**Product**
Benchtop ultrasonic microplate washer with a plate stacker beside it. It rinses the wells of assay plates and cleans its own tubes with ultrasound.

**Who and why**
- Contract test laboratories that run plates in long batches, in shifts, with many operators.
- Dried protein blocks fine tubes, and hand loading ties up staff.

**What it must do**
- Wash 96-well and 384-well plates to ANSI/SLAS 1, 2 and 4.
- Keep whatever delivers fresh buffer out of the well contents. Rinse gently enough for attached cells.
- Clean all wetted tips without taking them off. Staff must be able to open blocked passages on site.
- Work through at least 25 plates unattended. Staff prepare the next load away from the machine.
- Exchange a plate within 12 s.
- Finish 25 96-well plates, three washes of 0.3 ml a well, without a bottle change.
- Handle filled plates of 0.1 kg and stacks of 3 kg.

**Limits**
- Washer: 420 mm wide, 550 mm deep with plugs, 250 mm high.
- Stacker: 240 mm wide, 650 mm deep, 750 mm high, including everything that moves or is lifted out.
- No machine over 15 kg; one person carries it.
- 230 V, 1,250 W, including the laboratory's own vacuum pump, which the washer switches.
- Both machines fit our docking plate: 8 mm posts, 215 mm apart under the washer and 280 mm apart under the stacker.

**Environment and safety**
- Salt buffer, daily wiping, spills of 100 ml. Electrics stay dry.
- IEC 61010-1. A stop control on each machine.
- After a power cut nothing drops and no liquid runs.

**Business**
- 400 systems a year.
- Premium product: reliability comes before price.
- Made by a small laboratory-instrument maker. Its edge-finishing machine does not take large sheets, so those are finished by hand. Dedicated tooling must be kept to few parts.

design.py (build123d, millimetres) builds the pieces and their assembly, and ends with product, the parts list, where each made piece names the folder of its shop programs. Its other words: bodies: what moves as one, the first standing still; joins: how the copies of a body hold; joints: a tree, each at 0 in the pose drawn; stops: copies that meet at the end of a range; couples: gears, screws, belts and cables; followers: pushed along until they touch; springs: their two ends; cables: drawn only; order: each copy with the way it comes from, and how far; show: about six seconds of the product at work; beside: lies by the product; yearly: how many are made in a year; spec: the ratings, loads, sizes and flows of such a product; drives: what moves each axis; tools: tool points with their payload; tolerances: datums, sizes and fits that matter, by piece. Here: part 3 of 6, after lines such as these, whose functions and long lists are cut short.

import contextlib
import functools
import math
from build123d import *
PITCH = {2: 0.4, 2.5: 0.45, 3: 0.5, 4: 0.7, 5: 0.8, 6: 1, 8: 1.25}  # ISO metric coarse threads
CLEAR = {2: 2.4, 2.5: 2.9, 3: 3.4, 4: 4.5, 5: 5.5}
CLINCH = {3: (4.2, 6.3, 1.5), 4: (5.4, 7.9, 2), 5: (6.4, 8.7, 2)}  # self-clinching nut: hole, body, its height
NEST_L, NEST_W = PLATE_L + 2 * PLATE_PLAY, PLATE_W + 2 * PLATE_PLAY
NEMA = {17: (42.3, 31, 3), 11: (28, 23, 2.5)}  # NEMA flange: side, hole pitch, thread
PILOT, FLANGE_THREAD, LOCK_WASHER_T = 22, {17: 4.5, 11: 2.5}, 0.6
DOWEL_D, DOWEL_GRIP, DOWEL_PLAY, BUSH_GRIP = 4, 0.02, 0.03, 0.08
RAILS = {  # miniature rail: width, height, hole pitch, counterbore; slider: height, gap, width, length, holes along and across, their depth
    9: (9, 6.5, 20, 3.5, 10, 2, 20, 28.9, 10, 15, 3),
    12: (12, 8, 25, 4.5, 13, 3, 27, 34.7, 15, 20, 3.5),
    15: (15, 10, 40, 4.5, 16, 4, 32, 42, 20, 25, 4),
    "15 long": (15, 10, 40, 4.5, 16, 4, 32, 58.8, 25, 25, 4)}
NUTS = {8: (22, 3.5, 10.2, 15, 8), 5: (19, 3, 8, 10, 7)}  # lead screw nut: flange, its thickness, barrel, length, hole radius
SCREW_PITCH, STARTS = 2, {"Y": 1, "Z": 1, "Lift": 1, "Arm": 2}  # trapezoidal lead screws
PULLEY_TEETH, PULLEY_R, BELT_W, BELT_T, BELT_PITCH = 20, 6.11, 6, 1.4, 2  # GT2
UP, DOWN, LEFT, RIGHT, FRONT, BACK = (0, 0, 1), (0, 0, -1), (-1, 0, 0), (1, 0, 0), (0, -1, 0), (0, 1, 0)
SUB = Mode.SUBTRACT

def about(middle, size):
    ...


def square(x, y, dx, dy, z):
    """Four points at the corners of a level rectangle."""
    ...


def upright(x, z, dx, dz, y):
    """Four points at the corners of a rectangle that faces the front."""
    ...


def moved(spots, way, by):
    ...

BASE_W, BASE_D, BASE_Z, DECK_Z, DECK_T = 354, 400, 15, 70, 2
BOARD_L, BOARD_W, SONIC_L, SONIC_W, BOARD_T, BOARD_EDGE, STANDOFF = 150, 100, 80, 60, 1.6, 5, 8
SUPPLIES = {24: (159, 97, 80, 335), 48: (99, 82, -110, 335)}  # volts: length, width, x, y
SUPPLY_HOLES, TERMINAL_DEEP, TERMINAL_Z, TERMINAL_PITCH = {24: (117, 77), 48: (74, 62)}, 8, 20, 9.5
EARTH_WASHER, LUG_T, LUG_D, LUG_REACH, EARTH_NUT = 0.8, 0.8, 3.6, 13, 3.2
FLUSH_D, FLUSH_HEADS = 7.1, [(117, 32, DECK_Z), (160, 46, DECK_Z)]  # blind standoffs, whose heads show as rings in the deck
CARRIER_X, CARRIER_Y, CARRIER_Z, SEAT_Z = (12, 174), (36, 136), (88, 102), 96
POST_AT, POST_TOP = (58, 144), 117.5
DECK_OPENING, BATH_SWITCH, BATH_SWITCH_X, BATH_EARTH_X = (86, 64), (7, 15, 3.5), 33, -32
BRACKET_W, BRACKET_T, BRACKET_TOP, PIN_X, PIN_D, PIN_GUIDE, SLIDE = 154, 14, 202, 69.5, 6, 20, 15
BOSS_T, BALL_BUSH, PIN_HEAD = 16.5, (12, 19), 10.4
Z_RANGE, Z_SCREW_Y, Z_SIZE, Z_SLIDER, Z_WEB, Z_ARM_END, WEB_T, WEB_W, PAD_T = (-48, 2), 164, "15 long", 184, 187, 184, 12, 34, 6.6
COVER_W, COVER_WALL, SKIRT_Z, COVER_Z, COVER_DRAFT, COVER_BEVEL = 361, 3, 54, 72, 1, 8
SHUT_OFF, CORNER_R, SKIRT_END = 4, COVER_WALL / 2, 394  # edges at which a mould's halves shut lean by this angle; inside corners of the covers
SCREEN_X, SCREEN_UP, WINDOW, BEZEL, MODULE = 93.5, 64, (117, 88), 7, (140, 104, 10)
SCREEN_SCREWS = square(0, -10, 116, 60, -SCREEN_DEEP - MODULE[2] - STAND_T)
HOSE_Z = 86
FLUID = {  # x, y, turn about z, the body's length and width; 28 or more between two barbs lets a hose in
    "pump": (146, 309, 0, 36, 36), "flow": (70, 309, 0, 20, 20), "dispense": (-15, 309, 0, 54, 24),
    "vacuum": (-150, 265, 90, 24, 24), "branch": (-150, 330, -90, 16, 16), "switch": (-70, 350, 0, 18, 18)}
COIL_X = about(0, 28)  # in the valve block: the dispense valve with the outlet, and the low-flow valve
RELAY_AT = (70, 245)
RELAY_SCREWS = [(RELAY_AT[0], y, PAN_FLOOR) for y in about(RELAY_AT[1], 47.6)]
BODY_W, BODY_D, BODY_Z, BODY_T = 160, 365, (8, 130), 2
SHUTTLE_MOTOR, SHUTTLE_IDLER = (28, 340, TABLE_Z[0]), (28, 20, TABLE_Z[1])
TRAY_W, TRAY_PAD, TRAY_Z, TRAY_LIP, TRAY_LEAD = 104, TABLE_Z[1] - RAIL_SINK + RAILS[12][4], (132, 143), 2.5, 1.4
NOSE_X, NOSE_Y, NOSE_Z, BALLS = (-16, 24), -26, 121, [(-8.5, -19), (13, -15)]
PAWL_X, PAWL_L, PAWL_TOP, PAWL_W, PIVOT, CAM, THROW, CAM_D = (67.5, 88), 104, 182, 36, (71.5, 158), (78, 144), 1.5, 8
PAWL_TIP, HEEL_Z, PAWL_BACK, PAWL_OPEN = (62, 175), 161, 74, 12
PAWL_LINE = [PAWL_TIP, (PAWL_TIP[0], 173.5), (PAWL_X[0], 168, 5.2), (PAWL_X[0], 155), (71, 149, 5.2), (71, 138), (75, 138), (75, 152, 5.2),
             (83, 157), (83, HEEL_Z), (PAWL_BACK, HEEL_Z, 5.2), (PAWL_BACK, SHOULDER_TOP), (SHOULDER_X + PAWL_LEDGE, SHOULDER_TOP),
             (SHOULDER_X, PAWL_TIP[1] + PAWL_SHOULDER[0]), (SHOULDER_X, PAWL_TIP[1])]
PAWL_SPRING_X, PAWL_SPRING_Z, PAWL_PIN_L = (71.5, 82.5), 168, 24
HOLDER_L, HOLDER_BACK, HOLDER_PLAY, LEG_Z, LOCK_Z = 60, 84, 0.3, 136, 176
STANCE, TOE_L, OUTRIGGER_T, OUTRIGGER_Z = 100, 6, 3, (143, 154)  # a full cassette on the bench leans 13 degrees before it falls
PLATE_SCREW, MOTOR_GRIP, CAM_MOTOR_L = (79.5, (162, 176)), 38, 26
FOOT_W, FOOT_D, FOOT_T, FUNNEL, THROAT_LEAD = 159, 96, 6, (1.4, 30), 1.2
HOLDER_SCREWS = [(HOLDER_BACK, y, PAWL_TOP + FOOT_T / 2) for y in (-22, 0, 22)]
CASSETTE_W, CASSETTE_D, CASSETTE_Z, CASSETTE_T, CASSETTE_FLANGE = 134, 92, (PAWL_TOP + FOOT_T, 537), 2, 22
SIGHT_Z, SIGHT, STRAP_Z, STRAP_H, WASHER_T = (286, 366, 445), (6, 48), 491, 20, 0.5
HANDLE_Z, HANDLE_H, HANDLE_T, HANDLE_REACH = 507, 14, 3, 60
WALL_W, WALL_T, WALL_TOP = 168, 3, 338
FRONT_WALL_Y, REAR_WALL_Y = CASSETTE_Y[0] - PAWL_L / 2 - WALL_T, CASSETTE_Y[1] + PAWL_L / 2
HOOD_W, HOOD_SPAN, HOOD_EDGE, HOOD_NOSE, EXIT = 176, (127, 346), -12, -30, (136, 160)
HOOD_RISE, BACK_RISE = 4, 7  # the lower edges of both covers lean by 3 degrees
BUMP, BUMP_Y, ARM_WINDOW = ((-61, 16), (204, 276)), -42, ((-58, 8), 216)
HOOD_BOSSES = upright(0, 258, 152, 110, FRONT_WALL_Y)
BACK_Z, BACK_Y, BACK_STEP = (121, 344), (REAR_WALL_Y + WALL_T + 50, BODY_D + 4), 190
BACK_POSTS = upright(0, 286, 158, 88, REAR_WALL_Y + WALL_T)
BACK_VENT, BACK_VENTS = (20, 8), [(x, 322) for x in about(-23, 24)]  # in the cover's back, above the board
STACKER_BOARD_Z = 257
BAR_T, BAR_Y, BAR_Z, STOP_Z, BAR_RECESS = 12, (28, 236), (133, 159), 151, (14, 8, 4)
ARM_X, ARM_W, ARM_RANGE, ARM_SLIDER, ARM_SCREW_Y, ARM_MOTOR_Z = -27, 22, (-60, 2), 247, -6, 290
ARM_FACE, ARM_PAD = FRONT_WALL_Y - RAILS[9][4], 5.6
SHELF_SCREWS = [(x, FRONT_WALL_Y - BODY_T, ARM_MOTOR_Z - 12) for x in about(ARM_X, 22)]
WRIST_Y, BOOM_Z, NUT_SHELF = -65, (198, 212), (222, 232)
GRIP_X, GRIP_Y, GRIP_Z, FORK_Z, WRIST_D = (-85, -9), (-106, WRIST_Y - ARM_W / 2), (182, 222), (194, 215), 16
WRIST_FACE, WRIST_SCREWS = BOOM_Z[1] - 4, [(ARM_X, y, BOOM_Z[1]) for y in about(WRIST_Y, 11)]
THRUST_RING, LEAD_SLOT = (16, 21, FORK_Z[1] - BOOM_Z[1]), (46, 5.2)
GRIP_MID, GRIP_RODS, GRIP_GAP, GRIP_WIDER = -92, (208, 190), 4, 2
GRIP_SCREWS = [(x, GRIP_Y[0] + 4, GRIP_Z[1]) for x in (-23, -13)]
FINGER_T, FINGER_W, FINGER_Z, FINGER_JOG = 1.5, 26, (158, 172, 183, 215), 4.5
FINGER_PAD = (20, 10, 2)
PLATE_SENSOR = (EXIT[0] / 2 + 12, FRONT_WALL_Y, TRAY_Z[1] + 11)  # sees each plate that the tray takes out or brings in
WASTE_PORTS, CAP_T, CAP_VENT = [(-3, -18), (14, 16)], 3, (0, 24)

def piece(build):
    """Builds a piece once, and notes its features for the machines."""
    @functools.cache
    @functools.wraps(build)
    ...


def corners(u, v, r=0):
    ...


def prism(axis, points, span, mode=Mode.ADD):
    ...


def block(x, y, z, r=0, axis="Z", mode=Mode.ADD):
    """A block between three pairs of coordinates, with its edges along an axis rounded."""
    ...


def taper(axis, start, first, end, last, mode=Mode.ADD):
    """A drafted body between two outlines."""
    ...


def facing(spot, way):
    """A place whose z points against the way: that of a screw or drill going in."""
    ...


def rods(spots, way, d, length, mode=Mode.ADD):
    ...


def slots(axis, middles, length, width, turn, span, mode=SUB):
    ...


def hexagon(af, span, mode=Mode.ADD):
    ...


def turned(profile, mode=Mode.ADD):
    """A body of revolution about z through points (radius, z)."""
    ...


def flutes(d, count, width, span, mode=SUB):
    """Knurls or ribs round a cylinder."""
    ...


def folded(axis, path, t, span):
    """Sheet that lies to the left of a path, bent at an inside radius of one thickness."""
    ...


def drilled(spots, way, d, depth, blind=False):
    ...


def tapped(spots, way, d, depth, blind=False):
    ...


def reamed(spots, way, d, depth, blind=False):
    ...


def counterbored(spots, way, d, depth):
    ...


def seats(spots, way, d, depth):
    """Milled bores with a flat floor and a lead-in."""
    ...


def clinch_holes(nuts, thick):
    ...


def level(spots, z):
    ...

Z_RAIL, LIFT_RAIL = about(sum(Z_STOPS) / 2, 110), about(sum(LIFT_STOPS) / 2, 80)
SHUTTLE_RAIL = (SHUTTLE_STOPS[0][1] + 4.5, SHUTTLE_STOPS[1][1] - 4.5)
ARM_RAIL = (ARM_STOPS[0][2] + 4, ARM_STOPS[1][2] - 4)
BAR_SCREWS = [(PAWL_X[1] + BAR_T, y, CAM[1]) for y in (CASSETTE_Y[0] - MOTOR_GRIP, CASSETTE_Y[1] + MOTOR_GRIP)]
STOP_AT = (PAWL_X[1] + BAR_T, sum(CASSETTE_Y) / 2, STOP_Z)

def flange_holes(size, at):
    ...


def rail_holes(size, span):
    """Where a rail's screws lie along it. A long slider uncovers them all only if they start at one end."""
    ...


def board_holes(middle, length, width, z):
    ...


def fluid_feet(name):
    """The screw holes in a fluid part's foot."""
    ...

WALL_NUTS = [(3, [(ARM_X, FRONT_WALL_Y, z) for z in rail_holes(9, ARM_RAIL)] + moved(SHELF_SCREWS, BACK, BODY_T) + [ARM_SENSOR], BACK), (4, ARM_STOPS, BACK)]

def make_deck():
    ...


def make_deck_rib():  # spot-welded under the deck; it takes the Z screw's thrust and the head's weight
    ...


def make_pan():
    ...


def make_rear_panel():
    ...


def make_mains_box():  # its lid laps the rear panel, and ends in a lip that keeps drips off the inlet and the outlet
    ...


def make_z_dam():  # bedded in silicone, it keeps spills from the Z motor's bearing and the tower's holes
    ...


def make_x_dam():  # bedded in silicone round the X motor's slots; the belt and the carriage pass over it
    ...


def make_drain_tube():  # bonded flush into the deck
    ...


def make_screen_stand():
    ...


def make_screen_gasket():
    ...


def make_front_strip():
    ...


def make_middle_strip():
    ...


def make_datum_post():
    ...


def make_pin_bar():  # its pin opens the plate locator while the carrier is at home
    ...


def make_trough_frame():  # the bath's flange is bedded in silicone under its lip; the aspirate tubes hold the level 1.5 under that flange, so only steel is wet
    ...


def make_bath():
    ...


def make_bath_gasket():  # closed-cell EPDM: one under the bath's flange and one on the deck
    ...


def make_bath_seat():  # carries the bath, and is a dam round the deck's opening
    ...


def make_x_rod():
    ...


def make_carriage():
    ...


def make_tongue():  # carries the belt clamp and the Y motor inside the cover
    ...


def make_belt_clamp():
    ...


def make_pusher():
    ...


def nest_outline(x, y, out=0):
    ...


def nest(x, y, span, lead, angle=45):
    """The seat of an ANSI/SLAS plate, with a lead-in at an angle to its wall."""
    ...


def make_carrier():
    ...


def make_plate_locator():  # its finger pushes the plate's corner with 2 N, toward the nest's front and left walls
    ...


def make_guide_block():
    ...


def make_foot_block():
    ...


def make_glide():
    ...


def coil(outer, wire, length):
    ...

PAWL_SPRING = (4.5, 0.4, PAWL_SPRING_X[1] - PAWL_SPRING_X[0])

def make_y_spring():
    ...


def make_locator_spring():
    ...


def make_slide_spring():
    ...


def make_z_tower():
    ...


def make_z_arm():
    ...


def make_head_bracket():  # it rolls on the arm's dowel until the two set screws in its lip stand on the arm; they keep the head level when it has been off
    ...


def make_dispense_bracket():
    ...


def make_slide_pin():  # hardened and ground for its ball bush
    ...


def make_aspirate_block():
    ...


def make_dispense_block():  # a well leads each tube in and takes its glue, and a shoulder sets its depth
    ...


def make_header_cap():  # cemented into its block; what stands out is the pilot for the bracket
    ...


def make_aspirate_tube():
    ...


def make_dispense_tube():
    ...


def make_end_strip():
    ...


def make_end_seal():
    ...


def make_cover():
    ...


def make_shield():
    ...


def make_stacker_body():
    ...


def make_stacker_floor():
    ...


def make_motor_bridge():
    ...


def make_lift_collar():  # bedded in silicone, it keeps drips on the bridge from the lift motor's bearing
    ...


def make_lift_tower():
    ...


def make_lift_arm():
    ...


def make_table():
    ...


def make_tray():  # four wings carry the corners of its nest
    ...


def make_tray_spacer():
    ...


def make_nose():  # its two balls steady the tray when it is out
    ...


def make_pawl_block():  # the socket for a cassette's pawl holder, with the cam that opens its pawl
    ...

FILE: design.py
@piece
def make_pawl_holder():  # its ribs centre the lowest plate, its back wall stops the pawl's heel, and the cassette stands on the toes of its outriggers
    inner, rib, wall, top, cheek = PAWL_X[0], NEST_L / 2, FOOT_W / 2, PAWL_TOP + FOOT_T, CAM[1] + 8.5
    outrigger, arch = (inner, inner + OUTRIGGER_T), OUTRIGGER_Z[0]
    ribs = [(rib + THROAT_LEAD, PAWL_TOP), (rib, PAWL_TOP - 1.5), (rib, PAWL_TIP[1] - 6), (inner, HEEL_Z, 8.2)]
    legs = [(inner, arch), (PIVOT[0], arch), (PIVOT[0], cheek, 8.2), (HOLDER_BACK - 3, cheek), (HOLDER_BACK, cheek + 5)]
    with BuildPart() as holder:
        prism("Y", [*ribs, *legs, (HOLDER_BACK, top), (wall, top), (wall, PAWL_TOP)], about(0, HOLDER_L))
        block(outrigger, about(0, STANCE), OUTRIGGER_Z)
        for side in (-1, 1):
            block(outrigger, (side * (STANCE / 2 - TOE_L), side * STANCE / 2), (LEG_Z, arch))
        block((0, wall), about(0, PAWL_W + 0.6), (LEG_Z, top), mode=SUB)
        block((0, HOLDER_BACK), about(0, PAWL_W + 0.6), (LEG_Z, HEEL_Z), mode=SUB)
        for y, way in zip(about(0, HOLDER_L), (BACK, FRONT)):
            reamed([(PIVOT[0], y, PIVOT[1])], way, DOWEL_D - DOWEL_GRIP, (HOLDER_L - PAWL_W) / 2)
        counterbored([(wall, 0, PAWL_SPRING_Z)], RIGHT, PAWL_SPRING[0] + 0.5, PAWL_SPRING_X[1] - wall)
        drilled([(HOLDER_BACK, 0, LOCK_Z)], LEFT, 4.3, HOLDER_BACK - wall)
        drilled(HOLDER_SCREWS, LEFT, 3.2, HOLDER_BACK - wall)
    return holder.part


@piece
def make_pawl():  # the cam opens it; its spring and the stack on its tip shut it, until its shoulder meets the plate or its heel the stop
    with BuildPart() as pawl:
        prism("Y", PAWL_LINE, about(0, PAWL_W))
        for y, way in zip(about(0, PAWL_W), (BACK, FRONT)):
            reamed([(PIVOT[0], y, PIVOT[1])], way, DOWEL_D + 0.1, 13, True)
        counterbored([(PAWL_BACK, 0, PAWL_SPRING_Z)], LEFT, PAWL_SPRING[0] + 0.5, PAWL_BACK - PAWL_SPRING_X[0])
    return pawl.part


@piece
def make_pawl_spring():
    return coil(*PAWL_SPRING)


@piece
def make_cam():
    with BuildPart() as cam:
        turned([(0, 0), (CAM_D / 2 - 0.3, 0), (CAM_D / 2, -0.3), (CAM_D / 2, -8), (0, -8)])
        reamed([(-THROW, 0, 0)], DOWN, 3, 8)
        tapped([(CAM_D / 2, 0, -4)], LEFT, 2.5, CAM_D / 2 + THROW - 0.8)
    return cam.part


@piece
def make_cassette_side():
    out, half, (low, top) = CASSETTE_W / 2, CASSETTE_D / 2, CASSETTE_Z
    edge = out - CASSETTE_FLANGE
    with BuildPart() as side:
        folded("Z", [(edge, -half), (out, -half), (out, half), (edge, half)], CASSETTE_T, CASSETTE_Z)
        prism("Y", [(edge, low), (out, low), (out, top), (edge, top, 10)], about(0, CASSETTE_D), Mode.INTERSECT)
        slots("X", [(0, z) for z in SIGHT_Z], SIGHT[1], SIGHT[0], 90, (out - CASSETTE_T, out))
        drilled([(out, 0, HANDLE_Z)], LEFT, 3, CASSETTE_T)
    return side.part


@piece
def make_cassette_foot():  # its throat centres a plate within 0.3; the funnel opens wider than the chute, and a lead-in takes plates from below
    with BuildPart() as foot:
        block(about(0, FOOT_W), about(0, FOOT_D), (0, FOOT_T), 3)
        nest(0, 0, (0, FOOT_T), *FUNNEL)
        taper("Z", 0, nest_outline(0, 0, THROAT_LEAD), THROAT_LEAD, nest_outline(0, 0), SUB)
        for side in (-1, 1):
            tapped([(side * FOOT_W / 2, y, FOOT_T / 2) for _, y, _ in HOLDER_SCREWS], (-side, 0, 0), 3, 6.5, True)
    return foot.part


@piece
def make_switch_bar():
    (x, y, z), (length, width, deep) = STOP_AT, BAR_RECESS
    with BuildPart() as bar:
        block((PAWL_X[1], x), BAR_Y, BAR_Z, 3, "X")
        slots("X", [(v + math.copysign((length - width) / 2, y - v), w) for _, v, w in BAR_SCREWS], length, width, 0, (x - deep, x))
        counterbored([(PAWL_X[1], y, z)], RIGHT, 12, BAR_T - 3)
        drilled([STOP_AT], LEFT, 7.1, BAR_T)
        drilled(moved(BAR_SCREWS, LEFT, deep), LEFT, CLEAR[3], BAR_T - deep)
    return bar.part


@piece
def make_strap():
    with BuildPart() as strap:
        block(about(0, CASSETTE_W - 10), about(0, STRAP_H), (0, CASSETTE_T), 2)
    return strap.part


@piece
def make_handle():
    out, bar = CASSETTE_W / 2 + WASHER_T + HANDLE_T, -HANDLE_REACH
    with BuildPart() as handle:
        folded("Z", [(-out, HANDLE_H / 2), (-out, bar), (out, bar), (out, HANDLE_H / 2)], HANDLE_T, about(0, HANDLE_H))
        prism("X", [(bar, -HANDLE_H / 2), (HANDLE_H / 2, -HANDLE_H / 2, 6), (HANDLE_H / 2, HANDLE_H / 2, 6), (bar, HANDLE_H / 2)], (-out, out), Mode.INTERSECT)
        rods([(-out, 0, 0)], RIGHT, CLEAR[3], 2 * out, SUB)
    return handle.part


# ======== Stacker: walls and covers ========
def wall_screws(y):
    return [(side * PLATE_SCREW[0], y, z) for side in (-1, 1) for z in PLATE_SCREW[1]]


def stacker_wall(y, arch):
    """A plate on the ends of the pawl blocks, arched over the shuttle."""
    block(about(0, WALL_W), (y, y + WALL_T), (BODY_Z[1] + 1, WALL_TOP), 3, "Y")
    block(about(0, EXIT[0]), (y, y + WALL_T), (0, arch), 4, "Y", SUB)


@piece
def make_front_wall():
    y = FRONT_WALL_Y
    with BuildPart() as wall:
        stacker_wall(y, 162)
        block(about(SHUTTLE_IDLER[0], 22), (y, y + WALL_T), (150, 168), 3, "Y", SUB)  # the idler rises into it
        rods(HOOD_BOSSES, BACK, CLEAR[4], WALL_T, SUB)
        drilled(wall_screws(y), BACK, 4.2, WALL_T)
        clinch_holes(WALL_NUTS, WALL_T)
        tapped([PLATE_SENSOR], BACK, 3, WALL_T)
    return wall.part


STACKER_BOARD_HOLES = upright(0, STACKER_BOARD_Z, BOARD_L - 2 * BOARD_EDGE, BOARD_W - 2 * BOARD_EDGE, REAR_WALL_Y)


@piece
def make_rear_wall():
    y = REAR_WALL_Y
    with BuildPart() as wall:
        stacker_wall(y, 178)
        rods(moved(BACK_POSTS, FRONT, WALL_T), BACK, CLEAR[3], WALL_T, SUB)
        drilled(wall_screws(y) + STACKER_BOARD_HOLES, BACK, 4.2, WALL_T)
    return wall.part


@functools.cache
def hood_body(wall):
    """The stacker's bowed front cover with its bump; with a wall, the room inside."""
    half, (low, top), rim = HOOD_W / 2 - wall, HOOD_SPAN, FRONT_WALL_Y + WALL_T - 0.5
    low, rim = (low - 20, rim + 1) if wall else (low, rim)
    (left, right), (sill, brow) = BUMP
    with BuildPart() as body:
        with BuildSketch(Plane.XY) as plan:
            with BuildLine():
                Polyline((-70, HOOD_EDGE - 2), (-100, HOOD_EDGE + 1), (-100, 60), (100, 60), (100, HOOD_EDGE + 1), (70, HOOD_EDGE - 2))
                ThreePointArc((70, HOOD_EDGE - 2), (0, HOOD_NOSE), (-70, HOOD_EDGE - 2))
            make_face()
            fillet(plan.vertices().filter_by(lambda v: abs(v.X) < 80), 30)
            if wall:
                offset(amount=-wall, kind=Kind.INTERSECTION)
        extrude(amount=2 * top)
        taper("Y", rim, corners((-half, half), (low, top - wall)), rim - 70, corners((1.3 - half, half - 1.3), (low + HOOD_RISE, top - wall - 4)), Mode.INTERSECT)
        fillet([e for e in body.edges() if e.center().Y < rim - 1 and e.center().Z > low + 5 and (e.center().Z > top - 10 or abs(e.center().X) > half - 2)], 4.5 - wall)
        with BuildPart(mode=Mode.PRIVATE) as bump:
            taper("Y", HOOD_EDGE + 4, corners((left - 4 + wall, right + 4 - wall), (sill + wall, brow + 3 - wall), 10 - wall),
                  BUMP_Y + wall, corners((left + 3 + wall, right - 3 - wall), (sill + 2 + wall, brow - 2 - wall), 8 - wall))
            fillet(bump.faces().sort_by(Axis.Y)[0].edges(), 5 - wall)
        add(bump.part)
        fillet(body.edges(Select.NEW), CORNER_R + wall)
    return body.part


@piece
def make_front_cover():
    (left, right), lintel = ARM_WINDOW
    with BuildPart() as cover:
        add(hood_body(0))
        add(hood_body(COVER_WALL), mode=SUB)
        for x, top, r in (((left, right), lintel, 6), (about(0, EXIT[0]), EXIT[1], 2)):
            taper("Y", BUMP_Y - 2, corners(x, (100, top), r), 0, corners((x[0] - 0.8, x[1] + 0.8), (99, top + 0.8), r), SUB)
        for x, y, z in HOOD_BOSSES:
            with Locations(facing((x, y, z), FRONT)):
                Cone(4, 3.6, y - HOOD_EDGE - 1, align=(Align.CENTER, Align.CENTER, Align.MAX))
                Cone(1.3, 1.6, y - HOOD_EDGE - 3, align=(Align.CENTER, Align.CENTER, Align.MAX), mode=SUB)
    return cover.part


@functools.cache
def back_body(wall):
    """The stacker's stepped rear cover; with a wall, the room inside."""
    half, (low, top), rim = HOOD_W / 2 - wall, BACK_Z, REAR_WALL_Y + 0.5 - bool(wall)
    low -= 20 * bool(wall)
    upper, lower = BACK_Y[0] + COVER_WALL - wall, BACK_Y[1] - wall
    with BuildPart() as body:
        prism("X", [(rim, low), (lower, low + BACK_RISE), (lower, BACK_STEP - wall - 2, 8 - wall), (upper, BACK_STEP - wall, 3 + wall), (upper, top - wall - 2, 8 - wall), (rim, top - wall)], about(0, 2 * HOOD_W))
        prism("Z", [(-half, rim), (half, rim), (half - 2.3, rim + 130), (2.3 - half, rim + 130)], (0, 2 * top), Mode.INTERSECT)
        fillet([e for e in body.edges() if abs(e.center().X) > half - 4 and e.center().Y > rim + 0.5 and e.center().Z > low + 5], 4.5 - wall)
    return body.part


@piece
def make_rear_cover():
    with BuildPart() as cover:
        add(back_body(0))
        add(back_body(COVER_WALL), mode=SUB)
        slots("Y", BACK_VENTS, *BACK_VENT, 0, (BACK_Y[0] - 1, BACK_Y[0] + COVER_WALL + 1))
        rods([(x, BACK_Y[0], z) for x, _, z in BACK_POSTS], BACK, CLEAR[3], COVER_WALL, SUB)
    return cover.part


# ======== Stacker: arm and gripper ========
@piece
def make_motor_shelf():
    motor = (ARM_X, ARM_SCREW_Y, ARM_MOTOR_Z)
    with BuildPart() as shelf:
        folded("X", [(FRONT_WALL_Y, ARM_MOTOR_Z - 17), (FRONT_WALL_Y, ARM_MOTOR_Z), (ARM_SCREW_Y - 15, ARM_MOTOR_Z)], BODY_T, about(ARM_X, 30))
        rods([motor], DOWN, PILOT + 0.3, BODY_T, SUB)
        rods(flange_holes(11, motor), DOWN, CLEAR[2.5], BODY_T, SUB)
        rods(SHELF_SCREWS, BACK, CLEAR[3], BODY_T, SUB)
    return shelf.part


@piece
def make_arm():  # its tip's square corner and its right side are the wrist's stops
    (low, high), (under, shelf), pad = BOOM_Z, NUT_SHELF, ARM_FACE - ARM_PAD
    tip = WRIST_Y - ARM_W / 2
    with BuildPart() as arm:
        prism("X", [(tip, low), (-14, low, 3), (-14, under, 3.2), (ARM_FACE, under), (ARM_FACE, ARM_SLIDER + 10), (pad, ARM_SLIDER + 10), (pad, shelf), (-23, shelf, 3), (-23, high, 3.2), (tip, high)], about(ARM_X, ARM_W))
        prism("Z", [(ARM_X - ARM_W / 2, tip), (ARM_X + ARM_W / 2, tip, 10), (ARM_X + ARM_W / 2, 50), (ARM_X - ARM_W / 2, 50)], (0, 300), Mode.INTERSECT)
        rods([(ARM_X, ARM_SCREW_Y, shelf)], UP, NUTS[5][0] + 1, ARM_SLIDER + 10 - shelf, SUB)  # relieves the pad for the nut's flange
        seats([(ARM_X, WRIST_Y, low)], UP, WRIST_D + 0.02, WRIST_FACE - low)
        drilled([(ARM_X, WRIST_Y, WRIST_FACE)], UP, CLEAR[4], high - WRIST_FACE)
        drilled(level(WRIST_SCREWS, WRIST_FACE), UP, CLEAR[2], high - WRIST_FACE)
        drilled([(ARM_X, ARM_SCREW_Y, shelf)], DOWN, NUTS[5][2] + 0.3, shelf - under)
        drilled([(x, ARM_SCREW_Y, under) for x in about(ARM_X, 2 * NUTS[5][4])], UP, CLEAR[3], shelf - under)
        drilled(upright(ARM_X, ARM_SLIDER, RAILS[9][9], RAILS[9][8], ARM_FACE), FRONT, CLEAR[3], ARM_FACE - pad)
    return arm.part


@piece
def make_gripper():
    (left, right), (front, rear), (low, top) = GRIP_X, GRIP_Y, GRIP_Z
    (a, b), end = about(ARM_X, ARM_W), WRIST_Y + ARM_W / 2
    with BuildPart() as housing:
        prism("Z", [(left, front, 1), (right, front, 1), (right, rear, 1), (b, rear, 5.2), (b, end, 10), (a, end, 10), (a, rear, 5.2), (left, rear, 1)], GRIP_Z)
        block(GRIP_X, (rear, end), FORK_Z, mode=SUB)
        block((ARM_X - 7, ARM_X + 12), (rear - 2, rear), FORK_Z, 3.2, "Y", SUB)  # relieves the fork's floor between its two stops
        slots("Y", [(left, GRIP_RODS[0])], 2 * LEAD_SLOT[0], LEAD_SLOT[1], 0, (GRIP_MID + 9, rear))  # the actuator's lead slides in with it
        seats([(ARM_X, WRIST_Y, low)], UP, WRIST_D + 2, FORK_Z[0] - low)
        reamed([(ARM_X, WRIST_Y, top)], DOWN, 4, top - FORK_Z[1])
        drilled(level(WRIST_SCREWS, top), DOWN, 4.2, top - FORK_Z[1])  # they pass the motor's screws
        reamed([(left, GRIP_MID, GRIP_RODS[0])], RIGHT, 20, 48, True)
        reamed([(left, GRIP_MID, GRIP_RODS[1])], RIGHT, 5.1, 32, True)
        tapped([(right, GRIP_MID, z) for z in GRIP_RODS], LEFT, 3, 7, True)
        tapped([(left + 15, GRIP_MID, top)], DOWN, 3, top - GRIP_RODS[0] - 9)
        tapped(GRIP_SCREWS, DOWN, 3, 6, True)  # the housing is one piece, so these two screws only close their holes
        tapped([(b, WRIST_Y, (FORK_Z[1] + top) / 2)], LEFT, 3, ARM_W / 2 - 1.3)
    return housing.part


@piece
def make_thrust_ring():  # carries the gripper's weight
    bore, outside, thick = THRUST_RING
    with BuildPart() as ring:
        rods([(0, 0, 0)], UP, outside, thick)
        rods([(0, 0, 0)], UP, bore, thick, SUB)
    return ring.part

@piece
def make_finger():
    tip, knee, hip, top = FINGER_Z
    with BuildPart() as finger:
        folded("Y", [(0, top), (0, hip), (FINGER_JOG, knee), (FINGER_JOG, tip)], FINGER_T, about(0, FINGER_W))
        prism("X", corners(about(0, FINGER_W), (tip, top), 3), (-5, 20), Mode.INTERSECT)
        rods([(0, 0, z) for z in GRIP_RODS], RIGHT, CLEAR[3], FINGER_T, SUB)
    return finger.part


@piece
def make_finger_pad():
    length, high, thick = FINGER_PAD
    with BuildPart() as pad:
        block(about(0, length), about(0, high), (0, thick), 2)
    return pad.part


@piece
def make_finger_pin():
    with BuildPart() as pin:
        turned([(0, 0), (2.2, 0), (2.5, -0.3), (2.5, -30), (0, -30)])
        tapped([(0, 0, 0)], DOWN, 3, 7, True)
    return pin.part


# ======== Boards ========
def bare_board(length, width):
    with BuildPart() as board:
        block(about(0, length), about(0, width), (0, BOARD_T))
        rods(board_holes((0, 0), length, width, 0), UP, 3.2, BOARD_T, SUB)
    return board.part


@piece
def make_controller():
    return bare_board(BOARD_L, BOARD_W)


@piece
def make_sonic_board():
    return bare_board(SONIC_L, SONIC_W)


# ======== Bought parts, drawn simply to their sizes ========
HEADS = {  # standard, then for each thread: head diameter, height, key
    "Cap": ("ISO4762", {2: (3.8, 2, 1.5), 2.5: (4.5, 2.5, 2), 3: (5.5, 3, 2.5), 4: (7, 4, 3), 5: (8.5, 5, 4)}),
    "Button": ("ISO7380", {3: (5.7, 1.65, 2), 4: (7.6, 2.2, 2.5), 5: (9.5, 2.75, 3)}),
    "Set": ("ISO4026", {2.5: (2.5, 0, 1.3), 3: (3, 0, 1.5)})}


@piece
def make_screw(kind, d, length):
    across_head, high, key = HEADS[kind][1][d]
    r, tip = across_head / 2, [(d / 2, 0), (d / 2, 0.12 * d - length), (0.38 * d, -length), (0, -length)]
    head = {"Cap": [(0, high), (0.9 * r, high), (r, 0.9 * high), (r, 0)], "Set": [(0, 0)],
            "Button": [(0, high), (0.45 * r, high), (0.9 * r, 0.4 * high), (r, 0.15 * high), (r, 0)]}[kind]
    with BuildPart() as screw:
        turned(head + tip)
        hexagon(key, (high - (0.55 * high or 1.5), high), SUB)
    return screw.part


@piece
def make_tapping_screw():
    with BuildPart() as screw:
        turned([(0, 2.8), (2.4, 2.8), (3.75, 1.5), (3.75, 0), (1.95, 0), (1.95, -10), (0.4, -13), (0, -13)])
        block(about(0, 4), about(0, 0.8), (1.2, 2.8), mode=SUB)
        block(about(0, 0.8), about(0, 4), (1.2, 2.8), mode=SUB)
    return screw.part


@piece
def make_knurled_screw(d, high, length, key):
    with BuildPart() as screw:
        turned([(0, high), (d / 2 - 0.8, high), (d / 2, high - 0.8), (d / 2, 0), (2, 0), (2, -length), (0, -length)])
        flutes(d, 30, 0.7, (0, high))
        if key:
            hexagon(key, (high - 3, high), SUB)
    return screw.part


@piece
def make_ring(bore, outside, length):
    """A bush, sleeve, washer, pin or disc."""
    with BuildPart() as ring:
        turned([(bore / 2, 0), (outside / 2, 0), (outside / 2, length), (bore / 2, length)])
    return ring.part


@piece
def make_hex(bore, af, length):
    """A nut or hexagon standoff."""
    with BuildPart() as nut:
        hexagon(af, (0, length))
        rods([(0, 0, 0)], UP, bore, length, SUB)
    return nut.part


@piece
def make_foot(d, high, screwed=False):
    with BuildPart() as foot:
        inside = [(4.5, -high), (4.5, -5), (2.2, -5), (2.2, 0)] if screwed else [(0, -high), (0, 0)]
        turned([(d / 2, 0), (0.42 * d, -high), *inside])
    return foot.part


@piece
def make_clinch_nut(d):
    shank, body, high = CLINCH[d]
    with BuildPart() as nut:
        turned([(d / 2, -0.9), (shank / 2, -0.9), (shank / 2, 0), (body / 2, 0), (body / 2, high), (d / 2, high)])
    return nut.part


@piece
def make_blind_standoff():
    with BuildPart() as standoff:
        turned([(0, 0), (FLUSH_D / 2 - 0.3, 0), (FLUSH_D / 2, -0.3), (FLUSH_D / 2, -STANDOFF), (2, -STANDOFF), (2, -4), (0, -4)])
    return standoff.part


@piece
def make_grommet(d, bore, collar):
    with BuildPart() as grommet:
        r = d / 2
        turned([(bore / 2, collar), (r + 1.5, collar), (r + 1.5, 0), (r, 0), (r, -DECK_T), (r + 1, -DECK_T), (r, -DECK_T - 2), (bore / 2, -DECK_T - 2)])
    return grommet.part


@piece
def make_cable_clip(high):
    """The leads run along x, at a height over its base."""
    with BuildPart() as clip:
        block(about(0, 10), about(0, 2 * high + 5), (0, 1), 1)
        rods([(-3, 0, high + 0.1)], RIGHT, 2 * high, 6)
        rods([(-3, 0, high + 0.1)], RIGHT, 2 * high - 2, 6, SUB)
    return clip.part


@piece
def make_nylon_tip_screw():
    with BuildPart() as screw:
        turned([(0, 0), (1.2, 0), (1.2, 1.2), (2, 1.2), (2.5, 1.7), (2.5, 12), (0, 12)])
        hexagon(2.5, (9, 12), SUB)
    return screw.part


@piece
def make_ball_bush():
    (d, length), bore = BALL_BUSH, PIN_D / 2 + 0.02
    end = [(bore, 0.4), (0.4 * d, 0.4), (0.4 * d, 0), (d / 2 - 0.2, 0), (d / 2, 0.2)]
    with BuildPart() as bush:
        turned(end + [(r, length - z) for r, z in end[::-1]])
    return bush.part


@piece
def make_thermal_switch():
    width, length, thick = BATH_SWITCH
    with BuildPart() as switch:
        block(about(0, width), about(0, length), (-thick, 0), 1, "Y")
    return switch.part


@piece
def make_stepper(size, length, shaft):
    side, pitch, thread = NEMA[size]
    with BuildPart() as motor:
        block(about(0, side), about(0, side), (-length, 0))
        chamfer(motor.edges().filter_by(Axis.Z), side / 12)
        rods([(0, 0, 0)], UP, PILOT, 2)
        rods([(0, 0, 2)], DOWN, shaft + 0.2, 10, SUB)
        rods(square(0, 0, pitch, pitch, 0), DOWN, thread, FLANGE_THREAD[size] + 0.5, SUB)
    return motor.part


@piece
def make_shaft(d, length, flat=0):
    """A motor's shaft or lead screw, from inside its flange."""
    with BuildPart() as shaft:
        turned([(0, -7.9), (d / 2, -7.9), (d / 2, length - 0.4), (d / 2 - 0.4, length), (0, length)])
        if flat:
            block((d / 2 - 0.5, d), about(0, d), (length - flat, length), mode=SUB)
    return shaft.part


@piece
def make_lead_nut(d):
    """Its flange's seat lies on z = 0, the flange below, the barrel above."""
    flange, thick, barrel, length, holes = NUTS[d]
    with BuildPart() as nut:
        turned([(d / 2, -thick), (flange / 2, -thick), (flange / 2, 0), (barrel / 2, 0), (barrel / 2, length - thick), (d / 2, length - thick)])
        rods([(x, 0, 0) for x in (-holes, holes)], DOWN, 3, thick, SUB)
    return nut.part


@piece
def make_pusher_nut():
    """The same nut, seated by the flange's other face."""
    flange, thick, barrel, length, holes = NUTS[5]
    with BuildPart() as nut:
        turned([(2.5, 0), (flange / 2, 0), (flange / 2, -thick), (barrel / 2, -thick), (barrel / 2, -length), (2.5, -length)])
        rods([(x, 0, 0) for x in (-holes, holes)], DOWN, 3, thick, SUB)
    return nut.part


@piece
def make_pulley(bore, hub):
    """Its teeth lie about z = 0, and the hub above them."""
    with BuildPart() as pulley:
        turned([(bore / 2, -4.5), (8, -4.5), (8, -3.5), (PULLEY_R, -3.5), (PULLEY_R, 3.5), (8, 3.5), (8, 4.5 + hub), (bore / 2, 4.5 + hub)])
        with PolarLocations(PULLEY_R, PULLEY_TEETH):
            Box(1.5, 1.15, 7, mode=SUB)
        if hub:
            rods([(0, 0, 8)], RIGHT, 3, 8, SUB)
    return pulley.part


@piece
def make_belt(span):
    with BuildPart() as belt:
        for r, mode in ((PULLEY_R + BELT_T, Mode.ADD), (PULLEY_R, SUB)):
            slots("Z", [(0, 0)], span + 2 * r, 2 * r, 0, about(0, BELT_W), mode)
    return belt.part


def rail_section(size, play, span, mode):
    w, h, groove = RAILS[size][0] / 2 + play, RAILS[size][1], RAILS[size][0] / 10
    half = [(w, -play), (w, 0.45 * h), (w - groove, 0.58 * h), (w - groove, 0.68 * h), (w, 0.8 * h), (w, h + play)]
    prism("X", half + [(-y, z) for y, z in half[::-1]], span, mode)


@piece
def make_rail(size, span):
    high, sink = RAILS[size][1], RAILS[size][3]
    with BuildPart() as rail:
        rail_section(size, 0, span, Mode.ADD)
        rods([(x, 0, high) for x in rail_holes(size, span)], DOWN, 3.5, high, SUB)
        rods([(x, 0, high) for x in rail_holes(size, span)], DOWN, 6, sink, SUB)
    return rail.part


@piece
def make_slider(size):
    high, gap, width, length, along, wide, deep = RAILS[size][4:]
    with BuildPart() as slider:
        block(about(0, length), about(0, width - 0.8), (gap, high - 0.5))
        block(about(0, 0.64 * length), about(0, width), (gap, high))
        rail_section(size, 0.05, about(0, length), SUB)
        rods(square(0, 0, along, wide, high), DOWN, 3, deep, SUB)
    return slider.part


@piece
def make_round_motor(d, length, shaft, screws=()):
    with BuildPart() as motor:
        r = d / 2 - 0.01
        turned([(0, -length), (r - 0.5, -length), (r, 0.5 - length), (r, 0), (shaft / 2 + 0.05, 0), (shaft / 2 + 0.05, -8), (0, -8)])
        for spot in screws:
            rods([spot], DOWN, 2, 5, SUB)
    return motor.part


@piece
def make_actuator():
    with BuildPart() as actuator:
        turned([(0, -48), (9.99, -48), (9.99, 0), (2.55, 0), (2.55, -12), (4, -12), (4, -12 - GRIP_GAP - GRIP_WIDER - 2), (0, -12 - GRIP_GAP - GRIP_WIDER - 2)])
    return actuator.part


@piece
def make_actuator_rod():
    with BuildPart() as rod:
        collar = -12 - GRIP_WIDER
        turned([(1.5, GRIP_GAP), (2.5, GRIP_GAP), (2.5, collar), (3.8, collar), (3.8, collar - 2), (0, collar - 2), (0, GRIP_GAP - 7), (1.5, GRIP_GAP - 7)])
    return rod.part


@piece
def make_sensor(looks):
    """Its lens is in the end at -x, or in the top."""
    with BuildPart() as sensor:
        block((-4, 4), about(0, 7), (0, 3))
        block((-12, -3.5), about(0, 7), (0, 7))
        rods([(0, 0, 0)], UP, CLEAR[3], 3, SUB)
        rods([(-12, 0, 5) if looks == LEFT else (-8, 0, 7)], tuple(-Vector(looks)), 3, 0.5, SUB)
    return sensor.part


@piece
def make_ball_unit():
    with BuildPart() as unit:
        high = TRAY_Z[0] - NOSE_Z - 0.1
        turned([(0, -5), (2, -5), (2, 0), (6, 0), (6, high - 4), (4.5, high - 2.5), (0, high - 2.5)])
        with Locations((0, 0, high - 4)):
            Sphere(4)
    return unit.part


@piece
def make_supply(volts):
    length, width = SUPPLIES[volts][:2]
    with BuildPart() as supply:
        block(about(0, length), about(0, width), (0, 30))
        block((length / 2 - TERMINAL_DEEP, length / 2), about(0, width - 4), about(TERMINAL_Z, 14), mode=SUB)  # the leads come in level, under the terminals' cover
        with Locations((-TERMINAL_DEEP, 0, 30)):
            with GridLocations(10, 1, int(length // 14), 1):
                Box(4, width - 24, 2, mode=SUB)
        rods(square(0, 0, *SUPPLY_HOLES[volts], 0), UP, 3, 3, SUB)
    return supply.part


@piece
def make_relay():
    """Its mains terminals are at +y."""
    holes = [(0, y - RELAY_AT[1], 3) for _, y, _ in RELAY_SCREWS]
    with BuildPart() as relay:
        block(about(0, 45), about(0, 60), (0, 23), 2)
        slots("Z", [(0, 1.5 * y) for _, y, _ in holes], 34, 10, 90, (3, 23))
        rods(holes, DOWN, CLEAR[4], 3, SUB)
    return relay.part


@piece
def make_panel_socket(width, height, deep, pitch, screw_hole=CLEAR[3]):
    """Its flange lies on the panel at z = 0, its body behind."""
    with BuildPart() as socket:
        block(about(0, pitch + 8), about(0, height + 3), (0, 3), 3)
        block(about(0, width), about(0, height), (-deep, 0), 1)
        block(about(0, width - 4), (2 - height / 2, min(height / 2 - 2, 17 - height / 2)), (5 - deep, 3), 2, mode=SUB)
        if height > 40:  # fuse drawer and rocker
            block(about(0, 22), (-4, 4), (3, 4))
            block(about(0, 19), (8, 21), (3, 7))
        rods([(x, 0, 0) for x in about(0, pitch)], UP, screw_hole, 3, SUB)
    return socket.part


@piece
def make_lead_plug(width, height, deep, grip):
    """The moulded end of a lead; grip: its width, height and length outside the socket."""
    wide, high, length = grip
    with BuildPart() as plug:
        block(about(0, width), about(0, height), (-deep, 6), 2)
        taper("Z", 5, corners(about(0, wide), about(0, high), 3), length - 12, corners(about(0, wide * 0.6), about(0, high * 0.8), 3))
        rods([(0, 0, length)], DOWN, high * 0.6, 13)
    return plug.part


@piece
def make_barrel_plug():
    with BuildPart() as plug:
        turned([(0, -7), (2.8, -7), (2.8, 2), (5, 2), (4.5, 20), (3, 20), (2.6, 28), (0, 28)])
    return plug.part


@piece
def make_lug():
    """Its barrel points along x."""
    with BuildPart() as lug:
        rods([(0, 0, 0)], UP, 8, LUG_T)
        block((0, 7), about(0, 3), (0, LUG_T))
        rods([(6, 0, LUG_D / 2 + 0.1)], RIGHT, LUG_D, 8)
        rods([(0, 0, 0)], UP, 4.3, LUG_T, SUB)
    return lug.part


@piece
def make_jack():
    with BuildPart() as jack:
        turned([(2.8, 2), (5, 2), (5, 0), (4, 0), (4, -8), (3.25, -8), (3.25, -13), (0, -13), (0, -7), (2.8, -7)])
    return jack.part


@piece
def make_sensor_socket():
    """An M8 socket with three contacts, IEC 61076-2-104."""
    with BuildPart() as socket:
        turned([(0, 2.5), (2.7, 2.5), (2.7, -4), (4, -4), (4, 3), (6.5, 3), (6.5, 0), (5, 0), (5, -12), (2.5, -12), (2.5, -15), (0, -15)])
        with Locations((0, 0, 0)):
            with PolarLocations(1.7, 3, 30):
                Cylinder(0.5, 6, mode=SUB)
    return socket.part


@piece
def make_push_button():
    with BuildPart() as button:
        turned([(0, 5), (3.5, 5, 1), (3.5, 2), (5.5, 2), (5.5, 0), (3.5, 0), (3.5, -8), (3, -8), (3, -14), (0, -14)])
        block(about(0, 4), about(0, 0.6), (-19, -14))
    return button.part


@piece
def make_screen():
    length, width, thick = MODULE
    with BuildPart() as screen:
        block(about(0, length), about(0, width), (-thick, 0), 2)
        rods(level(SCREEN_SCREWS, -thick), UP, 3, 5, SUB)
    return screen.part


@piece
def make_stylus():
    with BuildPart() as stylus:
        turned([(0, -60), (0.8, -60), (2.5, -50), (2.5, 20), (3.2, 20), (3.2, 52), (0, 52)])
    return stylus.part


@piece
def make_stylus_clip():
    with BuildPart() as clip:
        block((-5.5, -3.5), about(0, 20), (-5, 20), 2, "X")
        rods([(0, 0, -5)], UP, 8, 25)
        rods([(0, 0, -5)], UP, 5.2, 25, SUB)
    return clip.part


def barb(root, way, length=14, d=7):
    rods([root], way, d - 1, length)
    rods(moved([root], way, length - 7), way, d, 3)


def port_root(kind, way):
    """Where a barb stands on a fluid part, in its own coordinates."""
    length, width = FLUID[kind][3:]
    return way[0] * length / 2 + COIL_X[0] * (kind == "dispense" and way == FRONT), way[1] * width / 2, HOSE_Z - DECK_Z


@piece
def make_fluid_part(kind):
    """A pump, valve, sensor or tee on its foot; a union nut clamps the hose on each of its barbs."""
    (length, width), top, feet = FLUID[kind][3:], HOSE_Z - DECK_Z + 8, fluid_feet(kind)
    ports = {"pump": [BACK, LEFT], "branch": [LEFT, RIGHT, BACK], "switch": [LEFT], "dispense": [RIGHT, FRONT]}.get(kind, [LEFT, RIGHT])
    with BuildPart() as part:
        block(about(0, max(length, 2 * feet[-1][0] + 8)), (feet[0][1] - 4, max(width / 2, feet[-1][1] + 4)), (0, 3), 2)
        block(about(0, length), about(0, width), (0, top), 2)
        for x in {"pump": [0], "vacuum": [0], "dispense": COIL_X}.get(kind, []):
            rods([(x, 0, top)], UP, width, 70 if kind == "pump" else 34)
        for way in ports:
            rods([port_root(kind, way)], way, 13, 8)
            rods(moved([port_root(kind, way)], way, 2), way, 9.1, 6, SUB)
            barb(port_root(kind, way), way, 10)
        for way in ports:
            rods(moved([port_root(kind, way)], way, 10), tuple(-Vector(way)), 4, 10 + width / 2, SUB)
        rods(feet, UP, CLEAR[3], 3, SUB)
    return part.part


@piece
def make_head_barb():
    with BuildPart() as fitting:
        turned([(0, -7), (4, -7), (4, 0), (4.7, 0), (4.7, 17), (3.2, 17), (3.2, 25), (3.9, 25), (3.2, 31), (0, 31)])
        hexagon(10, (15, 19))
        turned([(3.2, 18), (6, 18), (6, 28), (4.55, 28), (4.55, 20), (3.2, 20)])  # union nut
        rods([(0, 0, -7)], UP, 5, 38, SUB)
    return fitting.part


@piece
def make_coupling():
    """A quick coupling's body for a panel or a cap, with a barb inside."""
    with BuildPart() as body:
        turned([(4, 12), (9, 12), (9, 3), (11, 3), (11, 0), (6, 0), (6, -9), (3.2, -9), (3.2, -14), (3.8, -14), (3.2, -19), (2.4, -19), (2.4, 2), (4, 2)])
        block((-12, -8), about(0, 10), (6, 14))
    return body.part


@piece
def make_elbow():
    """The coupling's insert, with its barb along +y."""
    with BuildPart() as elbow:
        turned([(0, 2), (4, 2), (4, 12), (7, 12), (7, 41), (5, 43), (0, 43)])
        barb((0, 0, 34), BACK, 24, 9)
        rods([(0, 0, 0)], UP, 4.8, 36, SUB)
        rods([(0, 0, 34)], BACK, 4.8, 24, SUB)
    return elbow.part


@piece
def make_bottle(sizes):
    _, _, d, shoulder, neck, collar, lip, _, _, _, wall = sizes
    with BuildPart() as bottle:
        for inset, mode in ((0, Mode.ADD), (wall, SUB)):
            r, n = d / 2 - inset, neck / 2 - 4.5 * bool(inset)
            turned([(0, 3 + inset), (r - 28, 3 + inset), (r - 22, inset), (r, inset, 16 - inset), (r, shoulder + 10 - inset, 26 - inset), (n, collar - inset, 5), (n, lip), (0, lip)], mode)
    return bottle.part


@piece
def make_cap(sizes, ports):
    neck, _, lip, d, low, top, _ = sizes[4:]
    r, tall = d / 2, top - low > 30
    crown = [(r, top - 16, 2), (r - 6, top - 14), (r - 7, top, 3)] if tall else [(r, top, 2)]
    under = [(0, top - CAP_T), (neck / 2 - 3, top - CAP_T), (neck / 2 - 3, lip)] if tall else [(0, lip)]
    with BuildPart() as cap:
        turned([(neck / 2, low), (r, low), *crown, (0, top), *under, (neck / 2, lip)])
        if tall:
            flutes(d, 20, 4, (low + 5, top - 20), Mode.ADD)
        else:
            flutes(d, 60, 1, (low, top))
            rods([(*CAP_VENT, top)], DOWN, 2, CAP_T, SUB)  # lets air in as buffer is drawn
        rods([(x, y, top) for x, y in ports], DOWN, 12.3, CAP_T, SUB)
    return cap.part


# ======== Where each copy stands, in the order of assembly ========
# Set screws, glides and all screws of motors, rails, nuts and moving pieces go in with threadlocker.
# Clinch nuts, studs and standoffs are pressed in before their sheet is coated; the order lists them after it
HERE = Location()
SHAPES, PIECES, PLACES, BODIES, JOINS = {}, {}, {}, {"frame": []}, []
STEPS = [[]]  # the order, and under it the groups that are being built aside
POWDER, SILVER, STEEL, GREY = "black paint", "#b4b6b8 paint", "stainless steel", "#6c7075 plastic"


def made(name, make, material, finish, **more):
    SHAPES[name] = make
    PIECES[name] = {"folder": make.__name__[5:], "material": material, "finish": finish, **more}


def bought(name, shape, sold_as, finish, material=None, grams=None, threads=None):
    SHAPES[name] = functools.partial(*shape) if isinstance(shape, tuple) else shape
    facts = {"bought": sold_as, "finish": finish, "material": material, "grams": grams, "threads": threads}
    PIECES[name] = {key: value for key, value in facts.items() if value}


def threads(d, spots, way, depth, male=False, pitch=None):
    return [{"male": male, "d": d, "pitch": pitch or PITCH[d], "from": p, "to": q} for p, q in zip(spots, moved(spots, way, depth))]


def copies(name):
    shape = SHAPES[name]()
    return [place * shape for place in PLACES[name]]


class Unit:
    """Puts copies together in the coordinates of one machine."""

    def __init__(self, frame):
        self.frame, self.copies = frame, []

    def way(self, way):
        return [round(v, 5) for v in (self.frame * Pos(way)).position - self.frame.position]

    def at(self, spot):
        return [round(v, 3) for v in (self.frame * Pos(spot)).position]

    def stand(self, name, places=HERE, body="frame"):
        """New copies, and their names."""
        places, first = places if isinstance(places, list) else [places], len(PLACES.setdefault(name, []))
        PLACES[name] += [self.frame * place for place in places]
        names = [f"{name}-{first + i + 1}" for i in range(len(places))]
        BODIES.setdefault(body, []).extend(names)
        self.copies += names
        return names

    def step(self, names, way=UP, travel=60, **more):
        STEPS[-1].append({"put": names, "from": self.way(way), "travel": travel, **more})
        return names

    def put(self, name, places=HERE, body="frame", way=UP, travel=60, join=None, **more):
        names = self.step(self.stand(name, places, body), way, travel, **more)
        if join:
            JOINS.extend([copy, *join] for copy in names)
        return names

    def screw(self, kind, d, length, spots, way, body="frame", finish=STEEL, sunk=0, **more):
        name = f"{'Black ' + kind.lower() if finish != STEEL else kind} screw M{d}x{length}"
        bought(name, (make_screw, kind, d, length), f"{HEADS[kind][0]} M{d}x{length}", finish)
        return self.put(name, [facing(p, way) for p in spots], body, tuple(-Vector(way)), length + 1 + sunk, **more)

    @contextlib.contextmanager
    def group(self, name, way=UP, travel=80):
        STEPS.append([])
        yield
        steps = STEPS.pop()
        STEPS[-1].append({"group": name, "steps": steps})
        self.step(["@" + name], way, travel)


ALU, DC01, SHEET_ALU, V2A, ABS = "aluminium 6061-T6", "steel DC01", "aluminium 5052-H32", "stainless steel 304", "ABS V0"
for name, make in {"Deck": make_deck, "Deck rib": make_deck_rib, "Pan": make_pan, "Rear panel": make_rear_panel, "Mains box": make_mains_box, "Screen stand": make_screen_stand, "Stacker body": make_stacker_body,
                   "Stacker floor": make_stacker_floor, "Motor bridge": make_motor_bridge, "Nose": make_nose, "Motor shelf": make_motor_shelf}.items():
    made(name, make, DC01, POWDER)
for name, make in {"Datum post": make_datum_post, "Pin bar": make_pin_bar, "Carriage": make_carriage, "Belt clamp": make_belt_clamp, "Carrier": make_carrier, "Guide block": make_guide_block,
                   "Foot block": make_foot_block, "Z tower": make_z_tower, "Z arm": make_z_arm, "Head bracket": make_head_bracket, "Dispense bracket": make_dispense_bracket,
                   "Lift tower": make_lift_tower, "Lift arm": make_lift_arm, "Table": make_table, "Tray": make_tray, "Tray spacer": make_tray_spacer,
                   "Plate locator": make_plate_locator, "Pawl block": make_pawl_block, "Pawl holder": make_pawl_holder, "Pawl": make_pawl, "Arm": make_arm, "Gripper": make_gripper, "End strip": make_end_strip}.items():
    made(name, make, ALU, "black anodised")
for name, make in {"Cassette side": make_cassette_side, "Strap": make_strap, "Handle": make_handle, "Front wall": make_front_wall, "Rear wall": make_rear_wall}.items():
    made(name, make, SHEET_ALU, POWDER)
for name, make in {"Tongue": make_tongue, "Pusher": make_pusher, "Finger": make_finger, "X rod": make_x_rod,
                   "Y spring": make_y_spring, "Slide spring": make_slide_spring, "Pawl spring": make_pawl_spring, "Locator spring": make_locator_spring}.items():
    made(name, make, V2A, STEEL)
for name, make in {"Cover": make_cover, "Front cover": make_front_cover, "Rear cover": make_rear_cover}.items():
    made(name, make, ABS, SILVER)
made("Cassette foot", make_cassette_foot, ALU, POWDER)
made("Shield", make_shield, "PC", "clear")
made("Aspirate block", make_aspirate_block, "PVC", GREY)
made("Dispense block", make_dispense_block, "PVC", GREY)
made("Header cap", make_header_cap, "PVC", GREY)
made("Trough frame", make_trough_frame, "PVC", "black plastic")
made("Bath seat", make_bath_seat, "PVC", "black plastic")
made("Switch bar", make_switch_bar, "PVC", "black plastic")
made("Bath", make_bath, "stainless steel 316", STEEL)
made("Aspirate tube", make_aspirate_tube, "stainless steel 316", STEEL)
made("Dispense tube", make_dispense_tube, "stainless steel 316", STEEL)
made("Slide pin", make_slide_pin, "stainless steel 420", "ground steel")
made("Finger pin", make_finger_pin, "stainless steel 303", STEEL)
made("Glide", make_glide, "acetal (POM)", "white plastic", threads=threads(3, [(0, 0, 1.3)], UP, 6.2, True))
made("Cam", make_cam, "brass C360", "brass")
made("End seal", make_end_seal, "silicone", "#3c3f45 rubber")
made("Finger pad", make_finger_pad, "silicone", "black rubber")
made("Bath gasket", make_bath_gasket, "foam", "black foam")
made("Screen gasket", make_screen_gasket, "foam", "black foam")
made("Front strip", make_front_strip, "PET", "#6f7b86 plastic")
made("Middle strip", make_middle_strip, "PET", "#6f7b86 plastic")
made("Thrust ring", make_thrust_ring, "PET", "black plastic")
made("Controller", make_controller, "FR4", "green plastic")
made("Sonic board", make_sonic_board, "FR4", "green plastic")
made("Z dam", make_z_dam, "PVC", "black plastic")
made("X dam", make_x_dam, "PVC", "black plastic")
made("Lift collar", make_lift_collar, "PVC", "black plastic")
made("Drain tube", make_drain_tube, "PVC", GREY)
PIECES["Carrier"]["threads"] = threads(4, [(*POST_AT, CARRIER_Z[1])], DOWN, CARRIER_Z[1] - CARRIER_Z[0])
PIECES["Guide block"]["threads"] = threads(3, [(0, 0, 0)], UP, 9)
PIECES["Foot block"]["threads"] = threads(3, [(0, 0, 0)], UP, 12)


def stepper(axis, size, length, shaft, sold_as, grams, lead_screw=False):
    """The parts of a stepper motor; shaft: its diameter and length."""
    _, pitch, thread = NEMA[size]
    d, reach = shaft
    bought(f"{axis} motor", (make_stepper, size, length, d), sold_as, "black paint", "laminated steel", grams, threads(thread, square(0, 0, pitch, pitch, 0), DOWN, FLANGE_THREAD[size]))
    if not lead_screw:
        return bought(f"{axis} motor shaft", (make_shaft, d, reach, 15), sold_as, "ground steel", "stainless steel 303", 5)
    nut_holes = [(x, 0, 0) for x in about(0, 2 * NUTS[d][4])]
    span = (-NUTS[d][3], 0) if axis == "Y" else (-NUTS[d][1], NUTS[d][3] - NUTS[d][1])
    bought(f"{axis} lead screw", (make_shaft, d, reach), sold_as, STEEL, V2A, round(d * d * reach / 180), threads(d, [(0, 0, 3)], UP, reach - 3, True, SCREW_PITCH))
    bought(f"{axis} nut", make_pusher_nut if axis == "Y" else (make_lead_nut, d), sold_as, "brass", "brass", 2 * d - 2,
           threads(d, [(0, 0, span[0])], UP, span[1] - span[0], pitch=SCREW_PITCH) + threads(3, nut_holes, DOWN, NUTS[d][1]))


def rail(axis, size, span):
    width, high, along, wide, deep = RAILS[size][0], RAILS[size][4], *RAILS[size][8:]
    sold_as = f"profile rail and carriage miniature {width}, {'standard' if size == width else 'long'}, {round(span[1] - span[0])} long"
    bought(f"{axis} rail", (make_rail, size, span), sold_as, "ground steel", "bearing steel", round((span[1] - span[0]) * width * width / 215))
    bought(f"{axis} slider", (make_slider, size), sold_as, "ground steel", "bearing steel", {9: 16, 12: 34, 15: 59, "15 long": 92}[size], threads(3, square(0, 0, along, wide, high), DOWN, deep))


stepper("X", 17, 40, (5, 24), "NEMA stepper motor 17, 42 x 40, D shaft 5, 0.42 N m, 1.7 A", 275)
stepper("Y", 11, 32, (5, 28), "lead screw stepper motor 11 x 32, Tr5 x 2, 28 long, 0.06 N m, 0.67 A", 110, True)
stepper("Z", 17, 40, (8, 140), "lead screw stepper motor 17 x 40, Tr8 x 2, 140 long, 0.42 N m, 1.7 A", 275, True)
stepper("Lift", 17, 34, (8, 58), "lead screw stepper motor 17 x 34, Tr8 x 2, 58 long, 0.26 N m, 1.3 A, 2.8 mH", 220, True)
stepper("Shuttle", 11, 51, (5, 29), "NEMA stepper motor 11, 28 x 51, D shaft 5, 0.12 N m, 0.67 A, 7.2 mH", 190)
stepper("Arm", 11, 32, (5, 128), "lead screw stepper motor 11 x 32, Tr5 x 4 (P2), 128 long, 0.06 N m, 0.67 A, 3.4 mH, detent 5 mNm", 110, True)  # its detent holds the arm without current
rail("Z", Z_SIZE, Z_RAIL)
rail("Lift", 15, LIFT_RAIL)
rail("Shuttle", 12, SHUTTLE_RAIL)
rail("Arm", 9, ARM_RAIL)
WRIST_HOLES = tuple((0, y - WRIST_Y, 0) for _, y, _ in WRIST_SCREWS)
